**Background**
Window workshops weld PVC sashes and then fit tilt-and-turn hardware by hand: they mark out, drill, cut the locking bar and drive the screws. Each step is measured anew, and handles end up off centre. A small machine builder wants a sash hardware fitting station for one operator. It makes about 40 a year, each to order for a single workshop with its own profile system, so the station must adapt by setting, not by new parts. It is a middle-priced product.

**Goals**
- Take sashes with clear openings of 320 to 2,000 mm along the worked side. Profiles are 60 to 110 mm wide and up to 90 mm thick, with a room-side lip 20 mm deep and 18 mm high.
- The hardware line lies 30 to 60 mm from the room-side face and 20 to 45 mm from the outer face.
- Drill the handle holes at mid-side: 11, 13 and 11 mm, 21.5 mm apart, 15 mm behind the hardware face, through reinforcing steel up to 1.5 mm.
- Drill two 6 mm hinge holes, 43 mm apart, centred 40 mm from the corner of the hardware face.
- Cut steel locking bars of 16 x 2.5 mm to suit the sash, with 20 kN at the cut over 13 mm.
- Drive screws from 3.9 x 16 to 4.2 x 38 anywhere along the side, at up to 2.5 N m.
- Carry 600 N of work and store 1,000 N of hardware within reach, with 500 mm free between work surface and storage.

**Constraints**
- At most 3.6 m long, 2.1 m deep and 2.3 m high; under 700 kg, for a small forklift.
- Work surface 850 to 1,100 mm above the floor; the station stands free on uneven floors.
- 400 V three-phase, up to 3 kW; compressed air at 6 bar.
- Indoors, among PVC and steel chips.
- The sash's visible faces must not be marked.
- No clamp or cutter may reach full force while a hand can be in it.

The designer's answer:

### What a 2.2 m side asks for

The largest side is 2,000 + 2 × 110 = 2,220 mm. Screws must reach 1,110 mm either side of the middle, and hinge holes 1,050 mm. A 600 N sash on plastic, at a friction of 0.3, takes 180 N to slide. The handle holes need drilling torque, and the bar needs 20 kN.

### Main choices

| Question | Chosen | Rejected | Why |
|---|---|---|---|
| What moves? | Tools on a front rail | Sash past fixed tools | Twice 2,220 mm is 4.4 m; the limit is 3.6 m |
| Who moves the tools? | The operator | Driven axes | Two more drives and their guarding don't suit a middle-priced station |
| Centring | One belt, a slider on each run | A cylinder per slider | Each slider travels over 840 mm, and separate cylinders don't keep in step |
| Handle holes | One motor and a gear head | Three motors | No motor wider than 21.5 mm fits the pitch |
| Cropping | Air cylinder with lever | Air cylinder alone | 20 kN at 6 bar needs a 206 mm bore |

The sash lies room side down on a 2,730 x 1,110 mm table, 975 mm high. Handle holes are drilled from below. Screwdriver and hinge drill ride on separate carriages, so neither tool is changed during a sash.

### Finding the middle and the front edge

Two jaws rise inside the sash and spread until they touch its sides. The belt's two runs move them equally, so the handle drill stays at mid-side. The torque limiter's 26 N m on a pulley of 200 mm circumference gives 817 N, or 408 N a jaw. While the jaws run, the inverter holds the pull to 150 N.

A 40 mm cylinder then pushes each jaw forward with 0.6 × 1,257 = 754 N, against a stop that rises in front of the sash. The stop's seat leans on the back of the rail, which takes the push. The front pads stand 8 to 82 mm off their jaws to suit the profile.

### Three holes at 21.5 mm

Module 1 gears with 22 and 21 teeth have a centre distance of exactly 21.5 mm. The outer spindles turn backwards, so they carry left-hand drills.

At 2,500 N/mm² cutting force and 0.1 mm a turn, the 13 mm drill needs 2,500 × 0.1 × 13² / 8 = 5.3 N m. The two 11 mm drills need 7.9 N m at the motor. Together that is 13.2 N m, and the 1.1 kW, 900 rpm motor gives 11.7. The middle drill therefore leads by 6 mm. Its point is 3.9 mm high, so it is through 1.5 mm steel after 5.4 mm.

At 6 bar the feed cylinder would lift with 1,870 N, of which the motor's weight takes 152 N, and the remaining 1,718 N would nearly match the hold-down's 1,750 N. Regulated to 4.5 bar, it lifts with 1,403 N and leaves 1,251 N, so the hold-down pulls 1.4 times as hard. The hold-down's fork reaches over the profile. If one prong takes everything, it sees 1,750 × 76 / 1,867 = 71 N/mm² at its root.

### Cutting the bar where the sash ends

The cropper hangs from the left slider and the length stops from the right one, so the cut length follows the sash. A 125 mm cylinder gives 7.36 kN, and the 88:24 lever makes that 27.0 kN over 13.6 mm.

A flat punch would need 2 × 16 × 2.5 × 320 = 25.6 kN. A 7° rake across the bar lowers this to about 16 kN.

### Carriages and tools

Each carriage has four grooved rollers on two 16 mm shafts held in the rail; the lower two are eccentric, to take out play. A 25 mm cylinder brakes it with 294 N on a rubber pad. Both tools have 50 mm of height travel.

The hinge drill feeds with 589 N, up to 187 mm above the rail's middle when the hardware line lies 60 mm above the table. With shafts 60 mm apart, the upper roller pair takes 589 × 217 / 60 = 2,130 N sideways. The brake adds 294 × 30 / 60 = 147 N, and the carriage's overhanging weight still more. The feed's long lever is the price of a low rail.

| Drive | Needs | Has |
|---|---|---|
| Handle spindles | 7.9 N m | 11.7 N m |
| Hinge spindles, 0.05 mm a turn in steel | 1.2 N m | 1.5 N m |
| Screwdriver | 2.5 N m | 3 N m |
| Centring | 180 N | 408 N a jaw |
| Cropper | 20 kN | 27.0 kN before friction |

### Pieces for 40 stations a year

Stock, laser and milling need no moulds. The rail, its brake strip and the slide strips earn their own extruded sections, because their length does the work.

| Pieces | Material | Process | What it asks of the shape |
|---|---|---|---|
| Frames of bench, table, posts and rack | S235 | Sawn, laser-cut, welded, coated | Sleeves for most through-bolts |
| Shelves, leg sheets, hoods, guards, slug chute | DC01 | Laser, brake, part welded | Open folds, separate ends |
| Front rail | 6063-T6 | Extruded, sawn | One section holds shafts and brake strip |
| Slide strips | HDPE | Extruded, sawn | T-slot, room to grow |
| Most carriage plates and blocks | 6061-T6 | Laser or milled | Flat faces, straight bores |
| Jaw blocks, carrier arms, fork | S235 | Sawn or laser-cut | Plain plates |
| Drill plate, jaw pads, fork pads, caps of the front stops, feeler tip, corner pins | White POM | Milled or turned | Screw heads and rod ends under the face, a steel core in the slim pins |
| Guide rods | Hardened shaft steel | Cut, ends faced | Constant diameter |
| Gear cases | 7075-T6 | Milled | Seats reamed in one set-up |
| Spindles | 16MnCr5 | Turned, hobbed, hardened, ground | Run-outs for the wheel |
| Cropper body; lever; punch and die | C45; 42CrMo4; O1 | Milled, the last three hardened and ground | Corners that a cutter can reach |

Cylinders, motors, ball guides, rollers, belt, valves, switchgear and screw feeder are bought.

### Air, wires and hoses

A rear cabinet and two valve blocks under the table feed the drives. Conduits loop over the floor to the carriages, and coiled hoses follow the cropper. This lets 2.7 m of travel run without a cable chain, but leaves hoses on the floor in front of the bench. A floor free of hoses is missed: anyone carrying a sash can trip there, so before release they must go into cable chains below the cropper, as its arm and the length stops sweep the room under the front rail; the way up past these, the coiled hoses and the operator's legs, and the bend that the screw hose allows, have to be worked out.

### Building and servicing

The bench is welded first. Handle drill, hold-down, rail and legs follow, then belt, sliders, strips and controls. The carriages are built aside and slid on from the rail's ends before the end plates close it. Valves, cabinet, rack and pedals come last. A carriage comes off again after one end plate with two screws. Drills are held by set screws.

### Check against the brief

| Target | Verdict |
|---|---|
| Openings 320–2,000 mm | Met: 280–2,300 |
| Profiles 60–110 mm wide, 90 thick | Met: 50–125 wide, 117 under the fork |
| Hardware line 30–60 and 20–45 mm | Met: 26–70 mm from the room face over an 18 mm lip, 16–48 from the outer |
| Handle holes | Pattern met; drilling in steel to be tested, as the feed must slow from 25 to 1.5 mm/s there, and has 1,251 N to push the drills through |
| Hinge holes | Reach met, 1,173 mm; feed rate and holding to be tested below 554 N of feed |
| Cropping | Stroke met; force to be tested, as friction may take no more than a quarter |
| Screws 2.5 N m, 1,110 mm | Met: 3 N m, reach 1,204 mm |
| 600 N on the table | Met: 600 × 1,209 / 4 / 6,320 = 29 N/mm² in a long beam, and at most 600 × 625 / 6,320 = 59 where the mid beam overhangs, of 235 |
| 1,000 N stored | The arms hold: all at the front, 500 × 900 / 12,786 = 35 N/mm² in each, plus the rack's own weight, and 1,000 × 2,670 / 8 / 4,966 = 67 in the front beam, of 235; sag of the 0.8 mm shelf sheets, which span 530 mm, to be tested once they have ribs, as a third of the load would bend each flat sheet by some 28 mm; the rear shelves start some 750 mm behind the table's edge, so what fits within reach has to be worked out |
| 500 mm free | Met: 585 |
| Size 3.6 x 2.1 x 2.3 m | Met: 3,232 x 1,825 x 2,046 mm; about 1,900 deep with hoses |
| Under 700 kg | Estimated 525 kg; to be weighed |
| Work height 850–1,100 mm | Met: 975 mm |
| Stands free | Levelling feet fitted; tipping with a full rack to be tested |
| Supply | Met: 400 V, 6 bar; motors, controls and feeder take 1,100 + 250 + 120 + 100 = 1,570 W of the 3 kW, before losses and lamp |
| No marks | To be tested: bare steel would mark the sash, so fork, jaw pads, front stops, drill plate and the hinge drill's feeler bolt and corner pins touch it with plastic, as the strips do |
| Hands | Forces and reach met: about 240 N at most from a clamp until both buttons are pressed, 127 mm to the punch; the two-button control to be tested |
| Adapts by setting | Met: front pads over 74 mm, feeler bolt over 32, tool height over 50 |
| Chips | Sealed rollers, spindle seals, belt guard and IP54 cabinet fitted; covers for the open ball guides to be worked out |
| Cost | Not costed; bought parts and hours must be priced for 40 a year before release |

Hands limit the forces. The hold-down closes at 0.7 bar, about 240 N with the fork's weight, and gets full pressure only with both buttons pressed. At 6 bar the jaws would push a hand with 754 N, so a tenth valve in each valve block gives the push cylinders the same stage: 754 × 0.7 / 6 = 88 N. The belt's 150 N are 75 N a jaw, but all 150 N on a hand that one jaw meets alone. The controller lets push cylinders and belt reach full force only with both buttons pressed, before the fork comes down; check valves and the motor's brake then keep it, as the hinge drill takes both hands. At 196 mm the buttons would lie within one hand's span; they are 298 mm apart, with 274 mm between their edges.

The cropper's 16.4 x 35 mm slug window faces the operator, so a closed chute leads down from it. It is 24 mm square inside, as a slug measures 22.6 mm across its corners. Its mouth lies 140 − 13 = 127 mm below the punch; ISO 13857 asks for 120 mm behind a square opening of up to 30 mm.

On the smallest sash in the widest profile, the hinge drill loads the near jaw with 589 × 332 / 244 = 801 N against its 754 N. The hold-down is back at 0.7 bar by then, as both hands are on the drill, so its friction can't be relied on for the rest: the feed must be regulated below 754 × 244 / 332 = 554 N. The rollers' side load needs the bearing maker's rating; if that falls short, the shafts must lie further apart. The model still lacks the cable chains.

design.py (build123d, millimetres) builds the pieces and their assembly, and ends with product, the parts list, where each made piece names the folder of its shop programs. Its other words: bodies: what moves as one, the first standing still; joins: how the copies of a body hold; joints: a tree, each at 0 in the pose drawn; stops: copies that meet at the end of a range; loops: pins that close a linkage; couples: gears, screws, belts and cables; springs: their two ends; cables: drawn only; order: each copy with the way it comes from, and how far; show: about six seconds of the product at work; carries: the load of its use; yearly: how many are made in a year; spec: the ratings, loads, sizes and flows of such a product; drives: what moves each axis; tools: tool points with their payload. Part 1 of 8:

FILE: design.py
"""Sash hardware fitting station: a bench with two tool carriages, a handle drill, a centring gear, a cropper and a rack."""

import math
from collections import defaultdict, namedtuple
from contextlib import contextmanager
from functools import cache

from build123d import *


# ---------------------------------------------------------------- ways, spans and patterns

RIGHT, BACK, UP = Vector(1, 0, 0), Vector(0, 1, 0), Vector(0, 0, 1)
LEFT, FRONT, DOWN = -RIGHT, -BACK, -UP


class Span(namedtuple("Span", "lo hi")):
    mid = property(lambda self: (self.lo + self.hi) / 2)
    size = property(lambda self: self.hi - self.lo)


class Space:
    """The room that a piece takes: from and to along x, y and z."""

    def __init__(self, x, y, z):
        self.x, self.y, self.z = Span(*x), Span(*y), Span(*z)
        self.mid = Vector(self.x.mid, self.y.mid, self.z.mid)
        self.size = Vector(self.x.size, self.y.size, self.z.size)


def both(half, middle=0):
    return Span(middle - half, middle + half)


def after(start, length):
    return Span(start, start + length)


def before(end, length):
    return Span(end - length, end)


def grid(us, vs):
    return [(u, v) for u in us for v in vs]


def square(pitch, u=0, v=0):
    return grid(both(pitch / 2, u), both(pitch / 2, v))


def row(count, pitch, middle=0):
    return [middle + (k - (count - 1) / 2) * pitch for k in range(count)]


def on_x(x, spots):
    return [Vector(x, y, z) for y, z in spots]


def on_y(y, spots):
    return [Vector(x, y, z) for x, z in spots]


def on_z(z, spots):
    return [Vector(x, y, z) for x, y in spots]


# ---------------------------------------------------------------- standard sizes

PITCH = {3: 0.5, 4: 0.7, 5: 0.8, 6: 1, 8: 1.25, 10: 1.5, 12: 1.75, 16: 1.5, 22: 1.5}  # 16 and 22 are the cylinders' fine threads
CLEAR = {3: 3.4, 4: 4.5, 5: 5.5, 6: 6.6, 8: 9, 10: 11, 12: 13.5, 16: 17.5}
CAP_HEAD = {3: 5.5, 4: 7, 5: 8.5, 6: 10, 8: 13, 10: 16, 12: 18}  # ISO 4762
BUTTON_HEAD = {3: (5.7, 1.65), 4: (7.6, 2.2), 5: (9.5, 2.75), 6: (10.5, 3.3)}  # ISO 7380
SUNK_HEAD = 2.24  # ISO 10642, times the thread
HEXAGON = {4: (7, 2.8, 3.2), 5: (8, 3.5, 4.7), 6: (10, 4, 5.2), 8: (13, 5.3, 6.8), 10: (16, 6.4, 8.4), 12: (18, 7.5, 10.8), 16: (24, 10, 14.8)}  # flats, bolt head, nut
WELD_NUT = {10: (17, 8, 12.5, 1.15), 16: (24, 13, 18.8, 1.8)}  # DIN 929: flats, height, pilot hole, pilot height
TAPPER_D, TAPPER_L, TAPPER_PILOT = 4.2, 22, 3.3  # ISO 7050
DRILL_POINT = 118
LEAD_IN = 0.5
PLAY, PRESS, ROD_PRESS = 0.05, 0.04, 0.03  # on the diameter: the play of a running fit, the oversize of a bush, and that of a pressed rod
PLASTIC_PRESS = 0.01  # the oversize of a steel pin in plastic, times its diameter
HARDWARE_Y, BACKSET = 9, 15  # the line of the sash's hardware, and the handle behind it as tilt-and-turn gear has it
SASH_LIP, SASH_FACE, GROOVE = (20, 18), 72, (16, 3)
SASH_FRONT = HARDWARE_Y - SASH_LIP[0]

# ---------------------------------------------------------------- bench, in machine coordinates; of a pair, the right one

BENCH_END, BENCH_DEPTH = 1335, 890
TUBE, TUBE_WALL, LIGHT_WALL, FLAT = 40, 2, 1.5, 6
INSIDE = BENCH_END - FLAT
LOW_Z, UPPER_Z, CROSS_Z, BEAM_Z = Span(145, 205), Span(740, 820), Span(820, 880), Span(880, 960)
FRONT_Y, MIDDLE_Y, REAR_Y = after(0, TUBE), after(565, TUBE), before(BENCH_DEPTH, TUBE)
UPRIGHT_X, CENTRE_X = after(850, TUBE), after(80, TUBE)
TABLE_END, TABLE_DEPTH = 1365, 1110

LOW_TUBE = Space(both(INSIDE), FRONT_Y, LOW_Z)
LOW_CROSS = Space(UPRIGHT_X, (FRONT_Y.hi, REAR_Y.lo), LOW_Z)
CORNER_FLAT = Space((INSIDE, BENCH_END), (0, 50), (LOW_Z.lo, UPPER_Z.hi))
END_FLAT = Space(CORNER_FLAT.x, (CORNER_FLAT.y.hi, BENCH_DEPTH - CORNER_FLAT.y.hi), (165, 245))
END_FLAT_RISE = 535
LEG_BOLT_Y, LEG_BOLT_UP = row(3, 355), 20
SHELF_Z = before(LOW_Z.hi - 2 * TUBE_WALL, 0.8)
OUTER_SHELF = Space((UPRIGHT_X.hi, INSIDE), LOW_CROSS.y, SHELF_Z)
INNER_SHELF = Space((CENTRE_X.hi, UPRIGHT_X.lo), LOW_CROSS.y, SHELF_Z)
CENTRE_PLATE = Space(both(CENTRE_X.hi - 4), LOW_CROSS.y, after(LOW_Z.hi, 3))
SLEEVES = {8: (14, 2.5), 10: (16, 2.5)}  # for bolts that pass through tubes: outside and wall
PLUG_WELDS, PLUG_D = grid(both(CENTRE_X.mid), (-310, -20)), 10
UPRIGHT = Space(UPRIGHT_X, MIDDLE_Y, (LOW_Z.hi, UPPER_Z.lo))
UPPER_TUBE = Space(both(INSIDE), MIDDLE_Y, UPPER_Z)
CROSS_TUBE = Space((90, 120), (-54, TABLE_DEPTH - FLAT), CROSS_Z)
END_CROSS_X = before(INSIDE, CROSS_TUBE.x.size)
FRONT_TUBE = Space((CROSS_TUBE.x.lo, INSIDE), FRONT_Y, UPPER_Z)
GUIDE_TUBE, GUIDE_WALL = Space(both(INSIDE), after(370, TUBE), before(725, 60)), 3
CENTRE_UPRIGHT = Space(before(CENTRE_PLATE.x.hi, TUBE), before(GUIDE_TUBE.y.lo, TUBE), (CENTRE_PLATE.z.hi, CROSS_Z.lo))
DRILL_COLUMN, COLUMN_WALL = Space(both(30), after(260, TUBE), (CENTRE_PLATE.z.hi, BEAM_Z.lo)), 3
RAIL_PAD = Space((-22, 76), both(FLAT / 2), both(38))  # about its cross tube
RAIL_PAD_HOLES = grid((33, 63), both(14))
POST_STUB = Space(END_CROSS_X, (BENCH_DEPTH, CROSS_TUBE.y.hi), LOW_Z)
POST_PAD = Space((END_CROSS_X.lo, TABLE_END), (CROSS_TUBE.y.hi, TABLE_DEPTH), after(LOW_Z.lo, 140))
POST_PAD_HOLES = (10, 50)
CABINET_FLAT = Space((-BENCH_END, -UPRIGHT_X.lo), after(BENCH_DEPTH, FLAT), both(20, 290))
EARTH_SCREW_X, CHASSIS_EARTH = -1310, (48, -172)
LUG_D, LUG_T, LUG_L, LOCK_WASHER_T = 11, 0.8, 18, 0.7
LUG_MOUTH = Vector(LUG_L, 0, 3)
FEEDER_STUB = Space(after(900, 30), (BENCH_DEPTH, 1230), LOW_Z)
VALVE_PLATE = Space((590, UPRIGHT_X.lo), (MIDDLE_Y.lo, REAR_Y.hi), (556, 559))

# Side leg, about the foot of its inner face
LEG_Z, LEG_FOOT_W, LEG_TOP_W = Span(70, 957), 77, 128
LEG_LEDGE_W, LEG_LEDGE_Z, LEG_SHEET = 35, 875, 1.5
LEG_VENTS, LEG_VENT_D = ((25, 175), (40, 722)), 9
FOOT_X, FOOT_Y, FOOT_D, FOOT_H, FOOT_STEM = 35, both(405), 70, 22, 110

# Table
BEAM_W, BEAM_WALL, STRIP_H, STRIP_R = 30, 1.5, 15, 11
TABLE_TOP = BEAM_Z.hi + STRIP_H
ROW_Y = row(5, (TABLE_DEPTH - BEAM_W) / 4, TABLE_DEPTH / 2)
SIDE_X, CROSS_X, INNER_X, MID_ROW_Y = before(TABLE_END, BEAM_W), after(745, BEAM_W), after(700, BEAM_W), after(640, BEAM_W)
DRILL_GAP = 50
DRILL_PLATE, DRILL_PLATE_SCREWS, DRILL_PLATE_HOLE = Space(both(68), (0, 42), (BEAM_Z.hi, TABLE_TOP)), both(60), 15
BRIDGE = Space(both(DRILL_GAP), (0, 3), BEAM_Z)
FRONT_RUN = Span(DRILL_GAP, TABLE_END - BEAM_WALL)
FRONT_STRIP_RUN = Span(DRILL_PLATE.x.hi, TABLE_END)
LONG_RUN = both(SIDE_X.lo)
SHORT_RUN = Span(CROSS_X.hi, SIDE_X.lo)
MID_RUN = both(INNER_X.hi)
SIDE_RUN = Span(BEAM_W, TABLE_DEPTH)
CROSS_RUN = Span(ROW_Y[1] + BEAM_W / 2, TABLE_DEPTH - BEAM_W)
INNER_RUN = Span(MID_ROW_Y.hi, CROSS_RUN.hi)
STRIP_SCREW_END, STRIP_SCREW_SPAN = 70, 700
STRIP_NECK, STRIP_ROOM, STRIP_GROWTH = (5.4, 2), (10, 4), 0.003  # width and height of the T-slot under a strip; its growth in 20 K
COLLAR_NECK, COLLAR_HEAD, COLLAR_L = (5, 2.2), (9, 3), 9.5  # the screws that it slides on
SLIDER_STOP = Space((1172, 1212), (-45, 0), (910, 958))
SLIDER_STOP_SCREWS, SLIDER_BUFFER_Y = grid([SLIDER_STOP.x.mid], both(12, SLIDER_STOP.z.mid)), -25
PROFILE, PROFILE_SLOT, PROFILE_LIP, PROFILE_ROOM, PROFILE_DEEP, PROFILE_CORE = 40, 8, 3, 18, 12, 6.8  # slot 8 system
MID_BAR = Space(both(CROSS_X.lo), after(500, PROFILE), before(TABLE_TOP - 7, PROFILE))

# Posts and rack
POST, POST_WALL = Space(before(TABLE_END, 60), after(TABLE_DEPTH, 80), (LOW_Z.lo, 1900)), 2
RACK_ROW_Y = (190, 740, 1290)
RACK_ARM = Space(POST.x, (RACK_ROW_Y[0] + 2, RACK_ROW_Y[-1] + TUBE - 2), after(POST.z.hi, 80))
GUSSET_L, GUSSET_T = 150, 4
RACK_BEAM, RACK_WALL = Space(both(TABLE_END - 2), after(0, TUBE), after(RACK_ARM.z.hi, 60)), 1.5  # y from its row
TIER_Z = (Span(1635, 1665), Span(1805, 1835))
RACK_HANGER = Space((1275, 1295), (3, 33), (TIER_Z[0].lo, RACK_BEAM.z.lo))
RACK_ROD_D, RACK_ROD_X = 10, row(8, 285)
TIER_RAIL = Space(both(RACK_HANGER.x.lo), after(RACK_HANGER.y.lo + RACK_ROD_D, 20), TIER_Z[0])
RACK_BAY = RACK_ROW_Y[1] - RACK_ROW_Y[0]
TIER_END = Space(RACK_HANGER.x, (RACK_HANGER.y.hi, RACK_BAY + RACK_HANGER.y.lo), TIER_Z[0])
TIER_SHEET = Space(TIER_RAIL.x, after(TIER_RAIL.y.mid, RACK_BAY - 1), after(TIER_Z[0].hi, 0.8))
TROUGH, TROUGH_SHEET = Space(both(RACK_HANGER.x.hi), after(RACK_ROW_Y[0], 100), (1560, 1602)), 1.2
TROUGH_END = Space(after(TROUGH.x.hi, 3), TROUGH.y, (TROUGH.z.lo, TIER_Z[0].hi))
PANEL, PANEL_SHEET = Space(both(POST.x.lo), after(POST.y.lo, 40), (1272, 1470)), 1.5
LONG_BEND_R = 3
PANEL_BOLTS = on_x(0, grid([PANEL.y.mid], both(60, PANEL.z.mid)))
LAMP = Space(both(600), (330, 390), TIER_Z[0])
LAMP_SCREWS = grid(both(450), [LAMP.y.mid])

# ---------------------------------------------------------------- front rail, about its middle height

RAIL_END, RAIL_Z = 1600, 848
RAIL = Space(both(RAIL_END), before(CROSS_TUBE.y.lo - FLAT, 50), both(60))
RAIL_WALL, RAIL_THICK = 4, 9
RIB_Y, RIB_HALF = -136, 33
SHAFT_D, SHAFT_Y, SHAFT_Z = 16, -126, both(30)
RAIL_PORTS = grid([RAIL.y.mid], (-44, 49))
INSERT_END, INSERT_W, INSERT_T, INSERT_BARB = 1465, 18, 2, 0.4
RAIL_STOP = Space(after(RAIL_END, 8), (-162, RAIL.y.hi), (-62, 60))
BUFFER_Y, BUFFER_Z, BUFFER_D, BUFFER_L, BUMPER_L = -148, -48, 20, 20, 85

# ---------------------------------------------------------------- bought cylinders, about the middle of their front face

# thread: in the rod's end, or on it if negative; reach: how far the rod stands out when it is in; ports: how far they lie beside the middle
Barrel = namedtuple("Barrel", "bore stroke side length pitch screw rod reach thread boss ports", defaults=(None, 0))  # ISO 21287 and ISO 15552 faces
LIFT_CYLINDER = Barrel(32, 50, 47, 94, 32.5, 6, 12, 7, 8)
SCREW_CYLINDER = Barrel(32, 80, 47, 124, 32.5, 6, 12, 17, 8)
DRILL_CYLINDER = Barrel(50, 60, 65, 105, 46.5, 8, 16, 161, 10)
HANDLE_CYLINDER = Barrel(63, 80, 75, 280, 56.5, 8, 20, 80, -16, boss=(45, 24))
CROP_CYLINDER = Barrel(125, 50, 135, 131, 110, 12, 25, 16, -16)
BRAKE_CYLINDER = Barrel(25, 5, 40, 44, 26, 5, 10, 6, 6)
HOLD_CYLINDER = Barrel(63, 100, 75, 149, 56.5, 8, 16, 120, 10, ports=-18)
PUSH_CYLINDER = Barrel(40, 50, 54, 95, 38, 6, 12, 67, -10)
RISE_CYLINDER = Barrel(25, 50, 40, 89, 26, 5, 10, 6, 6)
STOPPER_CYLINDER = Barrel(32, 10, 47, 54, 32.5, 6, 20, 7, 8)
CYLINDER_CAP, PORT_D, PORT_L = 12, 10, 12
RUBBER_PAD_D, RUBBER_PAD_L = 15, 10

# A ball guide: its rail's section, the height over the block, the block about its top, and their holes
Guide = namedtuple("Guide", "wide high total block holes screw deep sink pitch")
GUIDE_30 = Guide(28, 26, 45, Space(both(60), both(30), (-39, 0)), grid(both(30), both(20)), 8, 10, (14, 12), 80)  # HGR30 and HGH30HA
GUIDE_25 = Guide(23, 22, 40, Space(both(52), both(24), (-34, 0)), grid(both(25), both(17.5)), 6, 8, (11, 9), 60)  # HGR25 and HGH25HA

# ---------------------------------------------------------------- carriages, about the back of the roller plate at the rail's middle

SCREW_CARRIAGE_X, DRILL_CARRIAGE_X, CARRIAGE_Y = -785, 1058, -140
SCREW_CARRIAGE, DRILL_CARRIAGE = Vector(SCREW_CARRIAGE_X, CARRIAGE_Y, RAIL_Z), Vector(DRILL_CARRIAGE_X, CARRIAGE_Y, RAIL_Z)
ROLLER_PLATE = Space(both(97), (-15, 0), both(78))
ROLLER_D, ROLLER_BORE, ROLLER_W, ROLLER_RING, ROLLER_OFF = 52, 20, 23, 30, 31.5  # LFR5204-16
ROLLER_X, ROLLER_Z, ECCENTRIC = both(70), SHAFT_Z.hi + ROLLER_OFF, 1
SHIM_T = SHAFT_Y - CARRIAGE_Y - ROLLER_W / 2
STUD_HEAD_D, STUD_FLATS, STUD_HEAD_T, STUD_SHORT = 26, 22, 3, 0.3
ROLLER_SCREWS = grid(ROLLER_X, [ROLLER_Z]) + grid(both(ROLLER_X.hi - ECCENTRIC), [-ROLLER_Z])
BRAKE_X, BRAKE_GAP = -76, RIB_Y - CARRIAGE_Y - ROLLER_PLATE.y.lo - BRAKE_CYLINDER.reach - RUBBER_PAD_L
LIFT_BLOCK = Space(both(55), before(ROLLER_PLATE.y.lo, 60), (-33, 37))
LIFT_BLOCK_SCREWS = grid(both(14), (-15, 22))
ROD_D, BUSH_D, BUSH_L = 16, 20, 25
BIG_ROD_D, BIG_BUSH_D, BIG_BUSH_L = 20, 25, 30
LIFT_RODS, LIFT_ROD_L = grid(both(36), [LIFT_BLOCK.y.mid]), 146
LIFT_SHELF = Space(both(55), (-160, -18), before(LIFT_BLOCK.z.lo, 10))
LIFT_SHELF_SCREWS = grid([0], both(17, LIFT_BLOCK.y.mid))
LIFT_Y, LIFT_SET, STOP_ROD_Y, STOP_ROD_L = -110, 15, -146, 195
LIFT_TABLE_Z = after(LIFT_BLOCK.z.lo + LIFT_CYLINDER.length + LIFT_CYLINDER.reach + LIFT_SET, 10)
ROD_YOKE = Space(both(50), (-84, -20), before(LIFT_TABLE_Z.lo, 28))
ROD_YOKE_SCREWS = grid(both(14), (-70, LIFT_BLOCK.y.mid))
TOOL_Z = 162
GRIP_D, GRIP_L, STEM_D, STEM_L, STEM_BORE = 38, 130, 16, 77, 6
STEM_THREAD, STEM_RELIEF, STEM_ROOT = 22, 4, 9.4

# Screwdriver
SCREW_TABLE = Space(both(50), (-190, -20), LIFT_TABLE_Z)
END_BLOCK = Space(both(48), both(7.5), after(LIFT_TABLE_Z.hi, 48))
END_BLOCK_Y, END_BLOCK_SCREWS = (-177.5, -27.5), both(24)
FEED_RODS, FEED_Z = grid(both(34), [115]), 117
FEED_ROD_Y = Span(END_BLOCK_Y[0] + END_BLOCK.y.lo, END_BLOCK_Y[1] + END_BLOCK.y.hi)
TOOL_SLIDE = Space(END_BLOCK.x, after(FEED_ROD_Y.lo + SCREW_CYLINDER.reach, 50), (95, TOOL_Z + 26))
AIR_MOTOR_D, DRIVER_L, CHUCK_D, CHUCK_L = 40, 170, 18, 23
BIT_HEX, BIT_D, BIT_L, BIT_HELD, BIT_MAGNET = 6.35, 8, 190, 20, (6, 5)  # ISO 1173 E6.3 shank; it passes wherever the bit's body does
NOSE_ARM = Space(both(19), (-18, 80), after(END_BLOCK.z.hi + 3, 8))
NOSE_YOKE = Space(both(42), after(NOSE_ARM.y.lo, 15), (NOSE_ARM.z.hi, TOOL_Z + 22))
NOSE_ARM_SCREWS, DEPTH_BOLT_AT = grid(both(11), [NOSE_YOKE.y.mid]), (-21, TOOL_Z + 14)
NOSE_RODS, NOSE_ROD_D, NOSE_BUSH, NOSE_WASHER = grid(both(33), [TOOL_Z]), 10, (14, 20), (18, 1.6)
SPRING_WIRE, SPRING_D, SPRING_COILS, SPRING_FREE, SPRING_L = 1.2, 14, 26, 135, NOSE_YOKE.y.lo - TOOL_SLIDE.y.hi
RECEIVER = Space(both(14), (35, 107), (NOSE_ARM.z.hi, TOOL_Z + 12))
CHUTE_Y, CHUTE_ANGLE, CHUTE_L, CHUTE_D, HOSE_D, HOSE_SEAT, BIT_GUIDE, BIT_BUSH = 91, 20, 55, 9, 12, 12, 8.5, (12, 16)
RECEIVER_SCREWS = grid(both(9), (61, 73))
NOSE_D, NOSE_L, NOSE_SPIGOT = 16, 22, (13, 10)
LASER_POST, LASER_AT, LASER_Z, LASER_D, LASER_L = Space(both(10), both(7), (0, 50)), Vector(84, 67, NOSE_ARM.z.hi), 35, 12, 45
SCREW_LINE_Y = HARDWARE_Y - CARRIAGE_Y  # the laser's line crosses the bit's axis there
NOSE_GAP, BIT_IN_HEAD = SCREW_LINE_Y - RECEIVER.y.hi - NOSE_L, 2  # the nose rides so far, and then rests on the hardware
NOSE_STROKE = RECEIVER.y.hi + NOSE_L + BIT_IN_HEAD - (TOOL_SLIDE.y.hi + CHUCK_L - BIT_HELD + BIT_L)  # the bit goes on so far, until the slide meets the depth bolt
HOOD, HOOD_SHEET = Space(both(SCREW_TABLE.x.hi), (-348, -68), (55, 192)), 1.5
HOOD_BROW, HOOD_CROWN_Y = (-308, 177), -280
HOOD_SCREWS = grid((-160, -90), [LIFT_TABLE_Z.mid])
KEYHOLE_Z, KEYHOLE_D, KEYHOLE_SLOT = 120, 36, 12
APRON, APRON_SHEET = Space(ROLLER_PLATE.x, (-353, 0), (-68, 56)), 2
APRON_HEEL, APRON_SLOPE_Y, ARCH_W, ARCH_TOP = -33, (-285, -60), 38, 0
APRON_SCREWS = grid([ROLLER_PLATE.y.mid], (-24, 40))
APRON_TOP = Space((54, APRON.x.hi), (APRON.y.lo, -28), before(APRON.z.hi, 3))
GRIP_ARM, GRIP_ARM_W = Space((LIFT_BLOCK.x.hi, APRON.x.hi - 1), (-315, ROLLER_PLATE.y.lo - 1), before(APRON_TOP.z.lo, 32)), 30
GRIP_ARM_SCREWS = grid(both(20, LIFT_BLOCK.y.mid), [29])
SCREW_GRIPS, SELECTOR_AT, PANEL_HOLE, LEGEND = grid(both(86), [-300]), (-129, -14), 22.3, (40, 1)
CONDUIT_PLATE, SCREW_CONDUITS = Space((APRON.x.lo, -8), after(APRON.y.lo, 56), (-52, -49)), grid((-74, -32), [-325])

# Gear head of both drills, about the middle of its base
SPINDLE_PITCH, MODULE, CENTRE_TEETH, OUTER_TEETH, BACKLASH = 21.5, 1, 22, 21, 0.08
GEAR_CASE, GEAR_FLOOR, GEAR_ROOM_W = Space(both(44), both(18), (0, 32)), 14, 26
GEAR_LID = Space(GEAR_CASE.x, GEAR_CASE.y, after(GEAR_CASE.z.hi, 18))
CASE_SCREWS, CASE_DOWELS, CASE_DOWEL, CASE_CORNER = grid(both(38), both(12)), grid(both(39.5), [0]), (4, 20), 3
REAR_JOURNAL, FRONT_JOURNAL, RELIEF_R, RELIEF_DEEP = 10, 14, 1, 0.3
REAR_NEEDLE, FRONT_NEEDLE, THRUST, LIP_SEAL = (14, 12), (20, 12), (18, 5.5), (20, 3)  # outside, width: HK1012-RS, HK1412, F10-18M, G14x20x3
GEAR_Z = after(GEAR_FLOOR + THRUST[1], 12)
SPINDLE_Z, DRIVE_END, PINION_END = Span(2, 77), -32, 45
KEY_W, KEY_L, KEY_Z, KEY_FLOOR = 3, 14, -22, 3.2  # DIN 6885 A
SHANK_D, SHANK_L, SHANK_FLAT, SHANK_SCREW_Z = 8, 20, 3, (63, 71)
HANDLE_DRILLS, HANDLE_DRILL_L = (11, 13), (80, 86)  # side, centre: the centre one is through the steel before the others reach it
HINGE_DRILL, HINGE_DRILL_L = 6, 75

# Hinge drill
DRILL_TABLE = Space(both(55), (-250, -20), LIFT_TABLE_Z)
DRILL_GRIPS, DRILL_EAR, CONDUIT_AT, CONDUIT_HOLE = grid(both(75), [-230]), 17, (100, -268), 25.5
FEED_BLOCK = Space(DRILL_TABLE.x, (-205, -135), (LIFT_TABLE_Z.hi, 187))
FEED_BLOCK_SCREWS = grid(both(16), both(20, FEED_BLOCK.y.mid))
DRILL_RODS, DRILL_ROD_L, DRILL_RAM, HEAD_X = grid(both(38), [111]), 225, (-22, 155), 31
HEAD_PLATE = Space(both(52), after(FEED_BLOCK.y.lo + DRILL_CYLINDER.reach, 12), (100, 180))
MOTOR_HOLDER = Space(both(24, HEAD_X), before(HEAD_PLATE.y.lo, 75), both(32, TOOL_Z))
HOLDER_SCREWS = grid([HEAD_X], both(26, TOOL_Z))
Coupling = namedtuple("Coupling", "d length hub bores")  # the spider lies between the two hubs
SMALL_COUPLING, LARGE_COUPLING = Coupling(25, 34, 11, (REAR_JOURNAL, REAR_JOURNAL)), Coupling(40, 66, 25, (24, REAR_JOURNAL))
SMALL_COUPLING_Y = before(HEAD_PLATE.y.hi + DRIVE_END + SMALL_COUPLING.hub, SMALL_COUPLING.length)
DRILL_MOTOR_L, DRILL_SHAFT_L = 160, 20
DRILL_MOTOR_Y = SMALL_COUPLING_Y.lo + SMALL_COUPLING.hub - DRILL_SHAFT_L
FEELER_ARM = Space((-27, -7), (FEED_BLOCK.y.lo + 5, 113), after(FEED_BLOCK.z.hi, 25))
FEELER_ARM_SCREWS = grid([FEELER_ARM.x.mid], both(20, FEED_BLOCK.y.mid))
FEELER = Space(both(37), (82, SCREW_LINE_Y + 13), after(FEELER_ARM.z.hi, 12))
FEELER_SCREWS, BLOWER_AT = grid([FEELER_ARM.x.mid], (91, 105)), (4, 95)
FEELER_BOLT, FEELER_BOLT_AT, FEELER_SET = 6, (HEAD_X, SCREW_LINE_Y + 6), 33  # its tip is set from 16 to 48 above the drills
FEELER_TIP, FEELER_TIP_ROOM = (10, 8, 3), 6  # outside, length, and what lies under the bolt's end; the pad's recess for it
CORNER_PIN_D, CORNER_PIN_L, HINGE_INSET = 8, 50, 40  # from the sash's corner to the middle of a hinge
CORNER_PINS = grid(both(HINGE_INSET + CORNER_PIN_D / 2, HEAD_X), FEELER_BOLT_AT[1:])
PIN_CORE = (5, 45)

# ---------------------------------------------------------------- handle drill and hold-down, about the motor's flange

HANDLE_AT = Vector(0, HARDWARE_Y + BACKSET, 690)
MOTOR_D, MOTOR_L, MOTOR_FLANGE, MOTOR_SPIGOT, MOTOR_PCD, MOTOR_SHAFT = 176, 270, 140, 95, 115, (LARGE_COUPLING.bores[0], 50)  # IEC 90 B14
MOTOR_SCREWS = square(MOTOR_PCD / math.sqrt(2))
MOTOR_PLATE = Space(both(72), both(72), (0, 12))
CASE_PLATE = Space(MOTOR_PLATE.x, (-28, 40), (93, 105))
COUPLING_GUARD, GUARD_SHEET = Space(both(28), (0, CASE_PLATE.y.size / 2 - 0.5), (MOTOR_PLATE.z.hi + 1, CASE_PLATE.z.lo - 1)), 1.5
GUARD_SCREWS = grid(both(14), [CASE_PLATE.z.mid])
GUIDE_BLOCK = Space(MOTOR_PLATE.x, (161, 221), (-55, 65))
CHEEK_T, CHEEK_NOSE_Y, CHEEK_SLOPES = 12, -55, (90, 120)
MOTOR_PLATE_SCREWS, CASE_PLATE_SCREWS = grid((-40, 10, 60), [MOTOR_PLATE.z.mid]), grid((-16, 28), [CASE_PLATE.z.mid])
GUIDE_BLOCK_SCREWS = grid(both(20, GUIDE_BLOCK.y.mid), both(32, GUIDE_BLOCK.z.mid))
HANDLE_RODS, DEPTH_STUD_AT, DEPTH_STUD_L = grid(both(48), [GUIDE_BLOCK.y.mid]), (-56, 169), 205
COLUMN_FACE = DRILL_COLUMN.y.lo - HANDLE_AT.Y
LOWER_BRACKET = Space(both(70), (151, COLUMN_FACE), before(GUIDE_BLOCK.z.lo + 40 - HANDLE_CYLINDER.reach, 40))
UPPER_BRACKET = Space(LOWER_BRACKET.x, (161, COLUMN_FACE), (150, 190))
BRACKET_BOLTS = square(22)
HOLD_AT = Vector(0, 122, UPPER_BRACKET.z.hi)
HOLD_RODS = grid(both(49), [HOLD_AT.Y])
HOLD_PLATE = Space(LOWER_BRACKET.x, (HOLD_AT.Y - 38, COLUMN_FACE), after(HOLD_AT.Z, 10))
HOLD_PLATE_SCREWS = grid(both(28), (168, 224))
HOLD_GUIDE = Space(both(65), both(37, HOLD_AT.Y), after(HOLD_PLATE.z.hi, 74))
FORK = Space(both(57), (2, HOLD_AT.Y + 19), after(HOLD_AT.Z + HOLD_CYLINDER.reach + HOLD_CYLINDER.stroke, 20))
PRONG_W, PRONG_L, FORK_EAR, FORK_STUD_L = 28, 84, 9, 50
FORK_PAD = Space(before(FORK.x.hi, PRONG_W), after(FORK.y.lo, 74), before(FORK.z.lo, 8))
FORK_PAD_SCREWS = both(20, FORK_PAD.y.mid)

# ---------------------------------------------------------------- centring gear, about the top of a slider's ball block

SLIDER_X, JAW_FACE, SASH_INSIDE = 1100, 53, Span(280, 2300)
WAY_BED = Space((105, 1305), both(15, GUIDE_TUBE.y.mid), after(GUIDE_TUBE.z.hi, 10))
WAY, WAY_SCREW_X = Space(WAY_BED.x, both(GUIDE_30.wide / 2, WAY_BED.y.mid), after(WAY_BED.z.hi, GUIDE_30.high)), row(15, GUIDE_30.pitch)
SLIDER_Z = WAY.z.lo + GUIDE_30.total
SLIDER_PLATE = Space(both(62), (-340, 145), (0, 16))
SLIDER_PAD_Y = CENTRE_UPRIGHT.y.mid - WAY.y.mid
CLIP_AT, CLIP_D, CLIP_TAB = Vector(SLIDER_PLATE.x.hi + 13, -110, SLIDER_PLATE.z.mid), 14, 18

# The jaw, with inward toward -x: a saddle on a ball guide pushes it, and a second guide on the saddle's upright lets it rise
PUSH_WAY_L, PUSH_BLOCK_Y, PUSHED = 200, 12, 40  # the sash meets the front stops with 10 of the stroke in hand
SADDLE = Space(both(30), (-121, 55), after(SLIDER_PLATE.z.hi + GUIDE_30.total, 36))
PUSH_AT = Vector(0, SADDLE.y.hi + PUSH_CYLINDER.reach, 70)
PUSH_BRACKET = Space(SADDLE.x, before(PUSH_AT.Y, 20), (SLIDER_PLATE.z.hi, SADDLE.z.hi))
PUSH_BRACKET_SCREWS = grid(both(18), [PUSH_BRACKET.y.mid])
JAW_UPRIGHT = Space(both(35), before(SADDLE.y.lo, 15), (29, 190))
UPRIGHT_SCREWS, SHELF_SCREWS = grid(both(21), both(10, SADDLE.z.mid)), grid(both(22), [JAW_UPRIGHT.y.mid])
RISE_WAY_Z, RISE_BLOCK_Z = before(JAW_UPRIGHT.z.hi, 160), 85
JAW_BLOCK, PAD_T, PAD_SEAT = Space(both(28), both(28), both(14)), 10, 7  # a pad's rods end 3 under its face
JAW_X = -(JAW_FACE + PAD_T + JAW_BLOCK.x.hi)
JAW_ARM, JAW_ARM_DEEP = Space((JAW_X - 20, 60), before(JAW_UPRIGHT.y.lo - GUIDE_25.total, 30), (45, 140)), 36
RISE_AT = Vector(46, JAW_ARM.y.mid, JAW_UPRIGHT.z.lo + RISE_CYLINDER.length)
RISE_SHELF = Space((-31, RISE_AT.X + RISE_CYLINDER.side / 2), (RISE_AT.Y - RISE_CYLINDER.side / 2, JAW_UPRIGHT.y.hi), before(JAW_UPRIGHT.z.lo, 10))
RISER_D, RISER_H = 40, 23
JAW_Z = JAW_ARM.z.hi + RISER_H + JAW_BLOCK.z.hi
JAW_SCREWS, PAD_RODS, PAD_ROD_Z, PAD_ROD, LONG_PAD_ROD = [(-9, -9), (9, 9)], both(18), 6, (8, 60), 112
PAD_LOCK_Y = -17

# Belt drive
PULLEY_X, PULLEY_Z, PULLEY_D, PULLEY_TRAVEL, PULLEY_Y = 905, 630, 62, 200, Span(497, 529)  # AT10, 20 teeth
BELT_W, BELT_T, BELT_REACH = 25, 2.5, 430
DRIVE_PLATE = Space(both(55), after(GUIDE_TUBE.y.hi, 8), (-55, GUIDE_TUBE.z.hi - 8 - PULLEY_Z))
GEARBOX, GEARBOX_SCREWS, GEARBOX_SHAFT, WORM_OFFSET = Space((-50, 70), (0, 78), (-60, 48)), square(53), 18, 40  # size 040
GEARMOTOR_D, GEARMOTOR_Z, IDLER_POST_D, IDLER_SLOT = 130, Span(-295, -90), 40, 16
LINK_T, LINK_SHIM_T, LINK_SCREWS, LINK_W, LINK_DEEP = 12, 14, both(25), 80, (70, 30)  # its arm's depth at the root and at the tip
LINK_FLANGE = Space(both(50), (124, SLIDER_PLATE.y.hi + LINK_SHIM_T + LINK_T), (-10, 0))
LINK_FLANGE_SCREWS = grid(both(35), [134])
BELT_BAR = Space(both(LINK_W / 2), both(GUIDE_TUBE.y.mid + SLIDER_PLATE.y.hi - PULLEY_Y.mid), (0, 12))
BELT_SCREWS, BELT_PLATE_T = grid(both(10), both(17)), 12
SLOW_INSIDE = Span(800, 2180)  # beyond these the sliders creep: past the buttons, and up to their ends
END_SWITCH_X = [-(JAW_FACE + inside / 2 + way * LINK_W / 2) for sizes in (SASH_INSIDE, SLOW_INSIDE) for inside, way in zip(sizes, (-1, 1))]  # they see the left belt link
END_SWITCH_Z, END_SWITCH_GAP, END_SWITCH_L = 755, 3, 60
BELT_GUARD, BELT_GUARD_SHEET, BELT_GUARD_X = Space((0, 850), (486, 594), (VALVE_PLATE.z.hi, 695)), 1, (-830, 20)  # two lengths, from their left ends
BELT_GUARD_CHIN, BELT_GUARD_HEEL, BELT_GUARD_NOTCH, LINK_SLOT = 572, 546, 25, Span(531, MIDDLE_Y.lo + 1)
BELT_GUARD_SCREWS = grid((-780, -70, 70, 780), [582])
PULLEY_HOOD, PULLEY_HOOD_SHEET = Space((803, 955), (PULLEY_Y.lo, LINK_SLOT.lo), (586, BELT_GUARD.z.hi)), 2
PULLEY_HOOD_LIP, PULLEY_HOOD_SCREWS = 90, grid([815], both(8, PULLEY_HOOD.y.mid))
ARM_SPACER = Space(both(30), after(SLIDER_PLATE.y.lo, 40), (-43, 0))
ARM_SCREWS = grid(both(18), both(10, ARM_SPACER.y.mid))
CARRIER_ARM = Space(both(42), (-575, ARM_SPACER.y.hi), before(ARM_SPACER.z.lo, 10))

# A front stop rises opposite each front pad, between rail and table; its seat slides on the rail's back, which takes the push
STOPPER_CAP_D, STOPPER_CAP_T, WEAR_PAD_T, WEAR_PLAY = 28, 12, 8, 0.2
STOPPER_Y = SASH_FRONT - STOPPER_CAP_D / 2 - WAY.y.mid
STOPPER_POST = Space(both(10, -30), both(20, STOPPER_Y), (CARRIER_ARM.z.hi, 109))
STOPPER_POST_SCREWS = grid([STOPPER_POST.x.mid], both(12, STOPPER_Y))
WEAR_PAD = Space(both(20, JAW_X), after(RAIL.y.hi + WEAR_PLAY - WAY.y.mid, WEAR_PAD_T), after(STOPPER_POST.z.hi, 12))
WEAR_PAD_SCREWS = both(8)
STOPPER_SEAT = Space((JAW_X - 24, STOPPER_POST.x.hi), after(WEAR_PAD.y.hi, 50), WEAR_PAD.z)
STOPPER_AT = Vector(JAW_X, STOPPER_Y, STOPPER_SEAT.z.hi + STOPPER_CYLINDER.length)

# Length stops; their arm passes 31 over the button boxes
STOP_Y, STOP_Z, STOP_X, STOP_FLAG_X = -642, -148, Span(-290, 50), (-103, -3, 39)
ARM_PACKER = Space((-10, 40), STOPPER_POST.y, after(CARRIER_ARM.z.hi, 12))
ARM_PACKER_SCREWS = grid(both(13, ARM_PACKER.x.mid), both(9, STOPPER_Y))
STOP_HANGER = Space(both(8, 20), both(15, STOP_Y), (STOP_Z - 20, ARM_PACKER.z.hi))
STOP_ARM = Space(ARM_PACKER.x, (STOP_HANGER.y.lo, ARM_PACKER.y.hi), after(ARM_PACKER.z.hi, 8))
STOP_HANGER_SCREWS = grid([STOP_HANGER.x.mid], both(7, STOP_Y))

# A flag is hinged to a collar that is clamped to its rod, and rests on the rod at both ends of its swing
COLLAR_T, COLLAR_D, WAVE_WASHER_T = 8, 32, 0.5
FLAG_T, FLAG_W, FLAG_PLAY = 4, 14, 0.2
FLAG_PIVOT = (BIG_ROD_D + FLAG_W) / 2 + FLAG_PLAY
FLAG_REST = math.degrees(math.acos(1 - FLAG_PLAY / FLAG_PIVOT))
LENGTH_FLAG, HANDLE_FLAG = (48, 90), (68, 128)  # length from the hinge, and angle of the heel

# Cropper, about the punch's mouth
CROPPER_AT = Vector(-50, -608, -168)  # from the left slider
CROP_ROOM_Z, CROP_PLATE_T, CROP_PLAY = both(13), 18, 0.1
CROP_END_X, PUNCH_HALF, PUNCH_SPINE, PUNCH_MOUTH_L = -102, 8, 22, 12
CROP_OUTLINE = [(-40, 0), (42, 0), (42, 166), (CROP_END_X, 166), (CROP_END_X, 92), (-85, 14)]
LEVER_SHORT, LEVER_LONG, SHORT_NOSE, LONG_NOSE, LEVER_FILLET = 24, 88, 18, 24, 3.2
PIVOT, PIVOT_D, PIVOT_L, PIVOT_SEAT, LEVER_HUB, LEVER_BUSH = Vector(-LEVER_SHORT, 48, 0), 14, 45, 10, 30, 18  # the short nose pushes on the punch's centre line
CROP_AXIS_Y = PIVOT.Y + LEVER_LONG
PUSHER_Y = after(CROP_AXIS_Y - 14, 34)
LEVER_SWING = math.degrees(math.asin(CROP_CYLINDER.stroke / 2 / LEVER_LONG))
PUNCH_STROKE = CROP_CYLINDER.stroke * LEVER_SHORT / LEVER_LONG
PUNCH_Y, PUNCH_SHOULDER_Y, PUNCH_SHOULDER_R, PUNCH_RAKE = Span(1, 74), 32, 5.5, 7
LID_SCREWS, CROP_FLANGE_SCREWS, NIPPLE_AT = [(32, 30), (32, 112), (-62, 34), (-76, 88)], grid((107, 157), both(22)), (8, 24)
CROP_FLANGE = Space(before(CROP_END_X, 15), both(68, CROP_AXIS_Y), (-90, 68))
DIE, DIE_SCREWS, BAR_SLOT = Space(both(40), (-18, 0), both(40)), grid(both(26), both(22)), (6, 20)
DIE_CLEARANCE, BAR_SLOT_R, NOSE_PLAY = 0.2, 1, 0.1
DIE_DOWEL, DIE_DOWELS, DOWEL_OUT, DOWEL_PRESS = (6, 28), grid(both(13), [-24]), 10, 0.01  # m6 in H7
CROP_HANGER = Space((5, 35), (40, 100), (CROP_ROOM_Z.hi + CROP_PLATE_T, CARRIER_ARM.z.lo - CROPPER_AT.Z))
CROP_HANGER_BOLTS = grid([CROP_HANGER.x.mid], both(18, CROP_HANGER.y.mid))
CROP_COVER, CROP_SHEET = Space((-330, 34), (1.5, 150), CROP_FLANGE.z), 1.5
CROP_COVER_SCREWS, CROP_WINDOW = grid([CROP_FLANGE.x.mid], (100, 140)), Space((-92, -62), (0, 0), both(36))
SLUG_ROOM = Space(both(12), before(DIE.y.lo - CROP_SHEET, 24), (-140, 22))  # inside the chute; its mouth is further from the punch than a finger reaches
SLUG_CAP = Space(both(SLUG_ROOM.x.hi + CROP_SHEET), (SLUG_ROOM.y.lo - CROP_SHEET, SLUG_ROOM.y.hi), after(SLUG_ROOM.z.hi, CROP_SHEET))

# ---------------------------------------------------------------- controls, in machine coordinates

COLUMN_HEAD = Space((45, 139), (RAIL.y.lo, RAIL.y.lo + PROFILE), before(RAIL_Z + RAIL.z.lo, 10))
COLUMN = Space(both(PROFILE / 2, COLUMN_HEAD.x.mid), COLUMN_HEAD.y, (480, COLUMN_HEAD.z.lo))
COLUMN_HEAD_SCREWS = grid(both(36, COLUMN.x.mid), [RAIL.y.lo + 11])
COLUMN_PIN, COLUMN_PINS = (8, 20), grid(both(18), [0])  # in the column's slots, against turning
BUTTON_Z = Span(648, 718)
LEFT_BOX = Space((-62, COLUMN.x.lo - 2), before(COLUMN.y.hi, 48), BUTTON_Z)
RIGHT_BOX = Space((COLUMN.x.hi + 2, 296), LEFT_BOX.y, BUTTON_Z)
BOX_FACE, BOX_GLAND_Y = 8, 36
LEFT_BUTTON_X, RIGHT_BUTTON_X = (-40, -8, 24), (258, 226, 194, 156)  # the green ones first, out of one hand's span
BUTTON_PLATE, BUTTON_LIP = Space((LEFT_BOX.x.lo, RIGHT_BOX.x.hi), after(COLUMN.y.hi, 3), BUTTON_Z), 28
BUTTON_PLATE_SCREWS = grid([COLUMN.x.mid], both(20, BUTTON_Z.mid))
GAUGE_BLOCK = Space(both(32, COLUMN.x.mid), (-180, COLUMN.y.lo), (530, 620))
GAUGE_Y, GAUGE_ROD_Z, GAUGE_RAM_Z, GAUGE_SCREW_Z = -162, 558, 600, (538, 579)
GAUGE_ROD_X, GAUGE_STROKE, GAUGE_BARREL, GAUGE_LINK_X, GAUGE_FLAG_X = Span(-5, 492), 125, (22, 194), 455, 482
VALVE_COVER, VALVE_SHEET = Space(both(82), (575, 830), (470, VALVE_PLATE.z.lo)), 1.5  # x about VALVE_X
VALVE_X, VALVE_BROW_Y, VALVE_LIP = 681, 610, 18
VALVE_DUCT, VALVE_ENTRY = Space(both(39), (VALVE_COVER.y.lo + 5, 740), (436, VALVE_COVER.z.lo)), (43, 675)
VALVE_OPENING = (32, 50, 19)  # half width, half length, corner
GROMMET_LIP, GROMMET_PLAY = 1.5, 0.15  # its groove takes the sheet with its powder coat
VALVE_COVER_SCREWS = grid(both(55), (VALVE_BROW_Y - 11, VALVE_COVER.y.hi + 11))
VALVE_BLOCK, VALVE_BLOCK_SCREWS, VALVE_PORT = Space(both(80.5), (740, 820), before(VALVE_PLATE.z.lo, 62)), grid(both(35), [780]), (0, 690)
CABINET, CABINET_AT, CABINET_SHEET = Space(both(200), (0, 180), both(250)), Vector(-1090, CABINET_FLAT.y.hi, 490), 1.2
CABINET_SCREWS, CHASSIS_SCREWS = grid(both(160), both(200)), grid(both(165), both(165))
CHASSIS, DIN_Z, DIN_L, DIN_SCREW_X, ISOLATOR_X = Space(both(178), (15, 17), both(185)), (125, 0, -125), 310, both(135), -126
CABINET_GLANDS = grid(row(8, 45), [100]) + grid(row(7, 45)[3:], [145])
FEEDER, FEEDER_FEET = Space(both(130, 1025), (905, 1235), after(LOW_Z.hi + 15, 270)), (220, 260)
AIR_UNIT_SCREW_Z = (560, 600)
PEDAL_X, PEDAL_Y, PEDAL_W, PEDAL_TOP_W, PEDAL_H, PEDAL_HOOD_L, PEDAL_L, PEDAL_WALL = (-64, 92), -190, 148, 112, 122, 130, 200, 4
TREADLE_PIVOT, TREADLE_SWING = Vector(0, 118, 30), 8

# The sash that is being fitted
SASH = Space(both(585), after(SASH_FRONT, 610), after(TABLE_TOP, 68))
SASH_HINGE_X = SASH.x.hi - SASH_LIP[0] - HINGE_INSET

# The front pads are set roughly to the profile: a gap of 8 for one that is 125 wide, of 82 for one of 50
FRONT_PAD_GAP = WAY.y.mid + RISE_AT.Y + JAW_BLOCK.y.lo - PAD_T - PUSHED - SASH.y.lo - SASH_FACE


# ---------------------------------------------------------------- features


def at(point, way=UP, side=None):
    """A place whose z points along way, and whose x along side."""
    side = side or (BACK if abs(way.X) > 0.9 else RIGHT)
    return Location(Plane(origin=point, x_dir=side, z_dir=way))


def facing_front(y):
    return Plane.XZ.offset(-y)


def outline(*corners):
    """A face through corners (u, v) or (u, v, radius)."""
    points, ends = [Vector(*c[:2]) for c in corners], []
    for k, corner in enumerate(corners):
        here, radius = points[k], corner[2] if len(corner) > 2 else 0
        back, on = (points[k - 1] - here).normalized(), (points[(k + 1) % len(points)] - here).normalized()
        half = math.radians(back.get_angle(on)) / 2
        if radius:
            reach = radius / math.tan(half)
            ends.append((here + back * reach, here + (back + on).normalized() * (radius / math.sin(half) - radius), here + on * reach))
        else:
            ends.append((here,))
    edges = []
    for k, end in enumerate(ends):
        if (end[0] - ends[k - 1][-1]).length > 1e-6:
            edges.append(Edge.make_line(ends[k - 1][-1], end[0]))
        if len(end) == 3:
            edges.append(Edge.make_three_point_arc(*end))
    face = Face(Wire(edges))
    return face if face.normal_at().Z > 0 else -face


def oblong(us, vs, radius=0):
    return outline((us[0], vs[0], radius), (us[1], vs[0], radius), (us[1], vs[1], radius), (us[0], vs[1], radius))


def folded(path, thickness, radius=None):
    """The section of a sheet that is folded along path, and lies to the left of it; radius is the bends' inner one."""
    radius, points = radius or thickness, [Vector(*p) for p in path]
    lefts = [UP.cross(b - a).normalized() for a, b in zip(points, points[1:])]
    near, far = [path[0]], [tuple(points[0] + lefts[0] * thickness)[:2]]
    for point, one, two in zip(points[1:], lefts, lefts[1:]):
        turns_left = one.cross(two).Z > 0
        across = point + (one + two) * (thickness / (1 + one.dot(two)))
        near.append((point.X, point.Y, radius + thickness * turns_left))
        far.append((across.X, across.Y, radius + thickness * (not turns_left)))
    return outline(*near, path[-1], tuple(points[-1] + lefts[-1] * thickness)[:2], *far[::-1])


def turned(*profile):
    """A solid of revolution about z through (radius, z) or (radius, z, fillet)."""
    return Solid.revolve(Plane.XZ * outline(*profile), 360, Axis.Z)


def block(space, mode=Mode.ADD):
    with Locations(space.mid):
        Box(*space.size, mode=mode)


def peg(points, way, d, length, mode=Mode.ADD):
    with Locations([at(point, way) for point in points]):
        Cylinder(d / 2, length, align=(Align.CENTER, Align.CENTER, Align.MIN), mode=mode)


def socket(points, way, d, depth):
    """Flat-bottomed holes in a face that looks along way."""
    peg(points, -way, d, depth, Mode.SUBTRACT)


def tip(d):
    return d / 2 / math.tan(math.radians(DRILL_POINT / 2))


def drill(points, way, d, depth=500, sink=0):
    """Drilled holes in a face that looks along way, countersunk to the diameter sink."""
    mouth = [(sink / 2, 0), (d / 2, (d - sink) / 2)] if sink else [(d / 2, 0)]
    cutter = turned((0, 0), *mouth, (d / 2, -depth), (0, -depth - tip(d)))
    add([at(point, way) * cutter for point in points], mode=Mode.SUBTRACT)


def clearance(points, way, thread, sunk=False):
    drill(points, way, CLEAR[thread], sink=SUNK_HEAD * thread if sunk else 0)


def tap(points, way, d, depth=None):
    """Tapped holes: through, or blind with the core drilled three pitches deeper."""
    if depth is None:
        return drill(points, way, d)
    drill(points, way, round(d - PITCH[d] + 0.01, 1), depth + 3 * PITCH[d])
    socket(points, way, d, depth)


def sleeve_holes(points, way, thread):
    drill(points, way, SLEEVES[thread][0] + 0.25)


def seat(points, way, d, length):
    """Reamed seats through a piece of that length, with a lead-in at the end that looks along way."""
    drill(points, way, d, length, sink=d + 2 * LEAD_IN)


def bush_seats(points, way, d, length):
    """Seats that take a bush from each end, and so have a lead-in at both."""
    seat(points, way, d, length)
    seat([point - way * length for point in points], -way, d, 2 * LEAD_IN)


def box_section(w, h, wall):
    with BuildSketch() as section:
        RectangleRounded(w, h, 2 * wall)
        RectangleRounded(w - 2 * wall, h - 2 * wall, wall, mode=Mode.SUBTRACT)
    return section.sketch


def box_tube(space, wall=TUBE_WALL):
    """A length of tube about the origin, along the longest side of space."""
    x, y, z = space.size
    plane, w, h, length = max((Plane.YZ, y, z, x), (Plane.XZ, x, z, y), (Plane.XY, x, y, z), key=lambda way: way[3])
    extrude(plane * box_section(w, h, wall), amount=length / 2, both=True)


def profile_section():
    """Aluminium profile with four T-slots, a core hole and hollow corners."""
    half, slot, room = PROFILE / 2, PROFILE_SLOT / 2, PROFILE_ROOM / 2
    flank = [(half, slot), (half - PROFILE_LIP, slot), (half - PROFILE_LIP, room), (half - 7, room), (half - PROFILE_DEEP, slot)]
    with BuildSketch() as section:
        RectangleRounded(PROFILE, PROFILE, 3)
        Circle(PROFILE_CORE / 2, mode=Mode.SUBTRACT)
        with PolarLocations(0, 4):
            add(outline(*flank, *[(u, -v) for u, v in flank[::-1]]), mode=Mode.SUBTRACT)
        with GridLocations(29.5, 29.5, 2, 2):
            RectangleRounded(5.5, 5.5, 1, mode=Mode.SUBTRACT)
    return section.sketch

def gear_section(teeth):
    """Involute teeth of 20 degrees, the first one on +x."""
    pressure, pitch = math.radians(20), MODULE * teeth / 2
    base, root, top = pitch * math.cos(pressure), pitch - 1.25 * MODULE, pitch + MODULE

    def half_tooth(r):
        roll = math.acos(min(base / r, 1))
        return (math.pi * MODULE / 2 - BACKLASH) / (2 * pitch) + math.tan(pressure) - pressure - math.tan(roll) + roll

    def polar(r, angle):
        return Vector(r * math.cos(angle), r * math.sin(angle))

    radii, step, edges = [base + (top - base) * k / 4 for k in range(5)], 2 * math.pi / teeth, []
    for k in range(teeth):
        rising, falling = ([polar(r, k * step + hand * half_tooth(r)) for r in radii] for hand in (-1, 1))
        foot, heel, next_foot = (polar(root, k * step + turn) for turn in (-half_tooth(base), half_tooth(base), step - half_tooth(base)))
        edges += [Edge.make_line(foot, rising[0]), Edge.make_spline(rising), Edge.make_three_point_arc(rising[-1], polar(top, k * step), falling[-1])]
        edges += [Edge.make_spline(falling[::-1]), Edge.make_line(falling[0], heel), Edge.make_three_point_arc(heel, polar(root, (k + 0.5) * step), next_foot)]
    return Face(Wire(edges))


def strip_screws(run):
    """Where a slide strip is held on its beam, from the middle of both: fast in the middle, and free to grow at the others."""
    gaps = 2 * math.ceil((run.size - 2 * STRIP_SCREW_END) / STRIP_SCREW_SPAN / 2)
    return row(gaps + 1, (run.size - 2 * STRIP_SCREW_END) // gaps)


# ---------------------------------------------------------------- bench


def plain_tube(space, wall=TUBE_WALL):
    with BuildPart() as tube:
        box_tube(space, wall)
    return tube.part


def plain_plate(space):
    with BuildPart() as plate:
        Box(*space.size)
    return plate.part


def sleeve(thread, length):
    """Welded into both walls of a tube and dressed flush, so that a bolt doesn't crush it."""
    d, wall = SLEEVES[thread]
    with BuildPart() as tube:
        with BuildSketch():
            Circle(d / 2)
            Circle(d / 2 - wall, mode=Mode.SUBTRACT)
        extrude(amount=-length)
    return tube.part


def make_small_sleeve():
    return sleeve(8, TUBE)


def make_short_sleeve():
    return sleeve(10, LOW_Z.size)


def make_long_sleeve():
    return sleeve(10, POST.y.size)


def make_beam_sleeve():
    return sleeve(8, BEAM_W)


def make_low_tube():
    return plain_tube(LOW_TUBE, LIGHT_WALL)


def make_low_cross_tube():
    return plain_tube(LOW_CROSS, LIGHT_WALL)


def make_corner_flat():
    return plain_plate(CORNER_FLAT)


def make_end_flat():
    with BuildPart() as flat:
        Box(*END_FLAT.size)
        clearance(on_x(FLAT / 2, grid(LEG_BOLT_Y, [LEG_BOLT_UP])), RIGHT, 10)
    return flat.part


def make_outer_shelf():
    return plain_plate(OUTER_SHELF)


def make_inner_shelf():
    return plain_plate(INNER_SHELF)


def make_centre_plate():
    with BuildPart() as plate:
        Box(*CENTRE_PLATE.size)
        drill(on_z(CENTRE_PLATE.z.size / 2, PLUG_WELDS), UP, PLUG_D)
    return plate.part


def make_upright():
    return plain_tube(UPRIGHT)
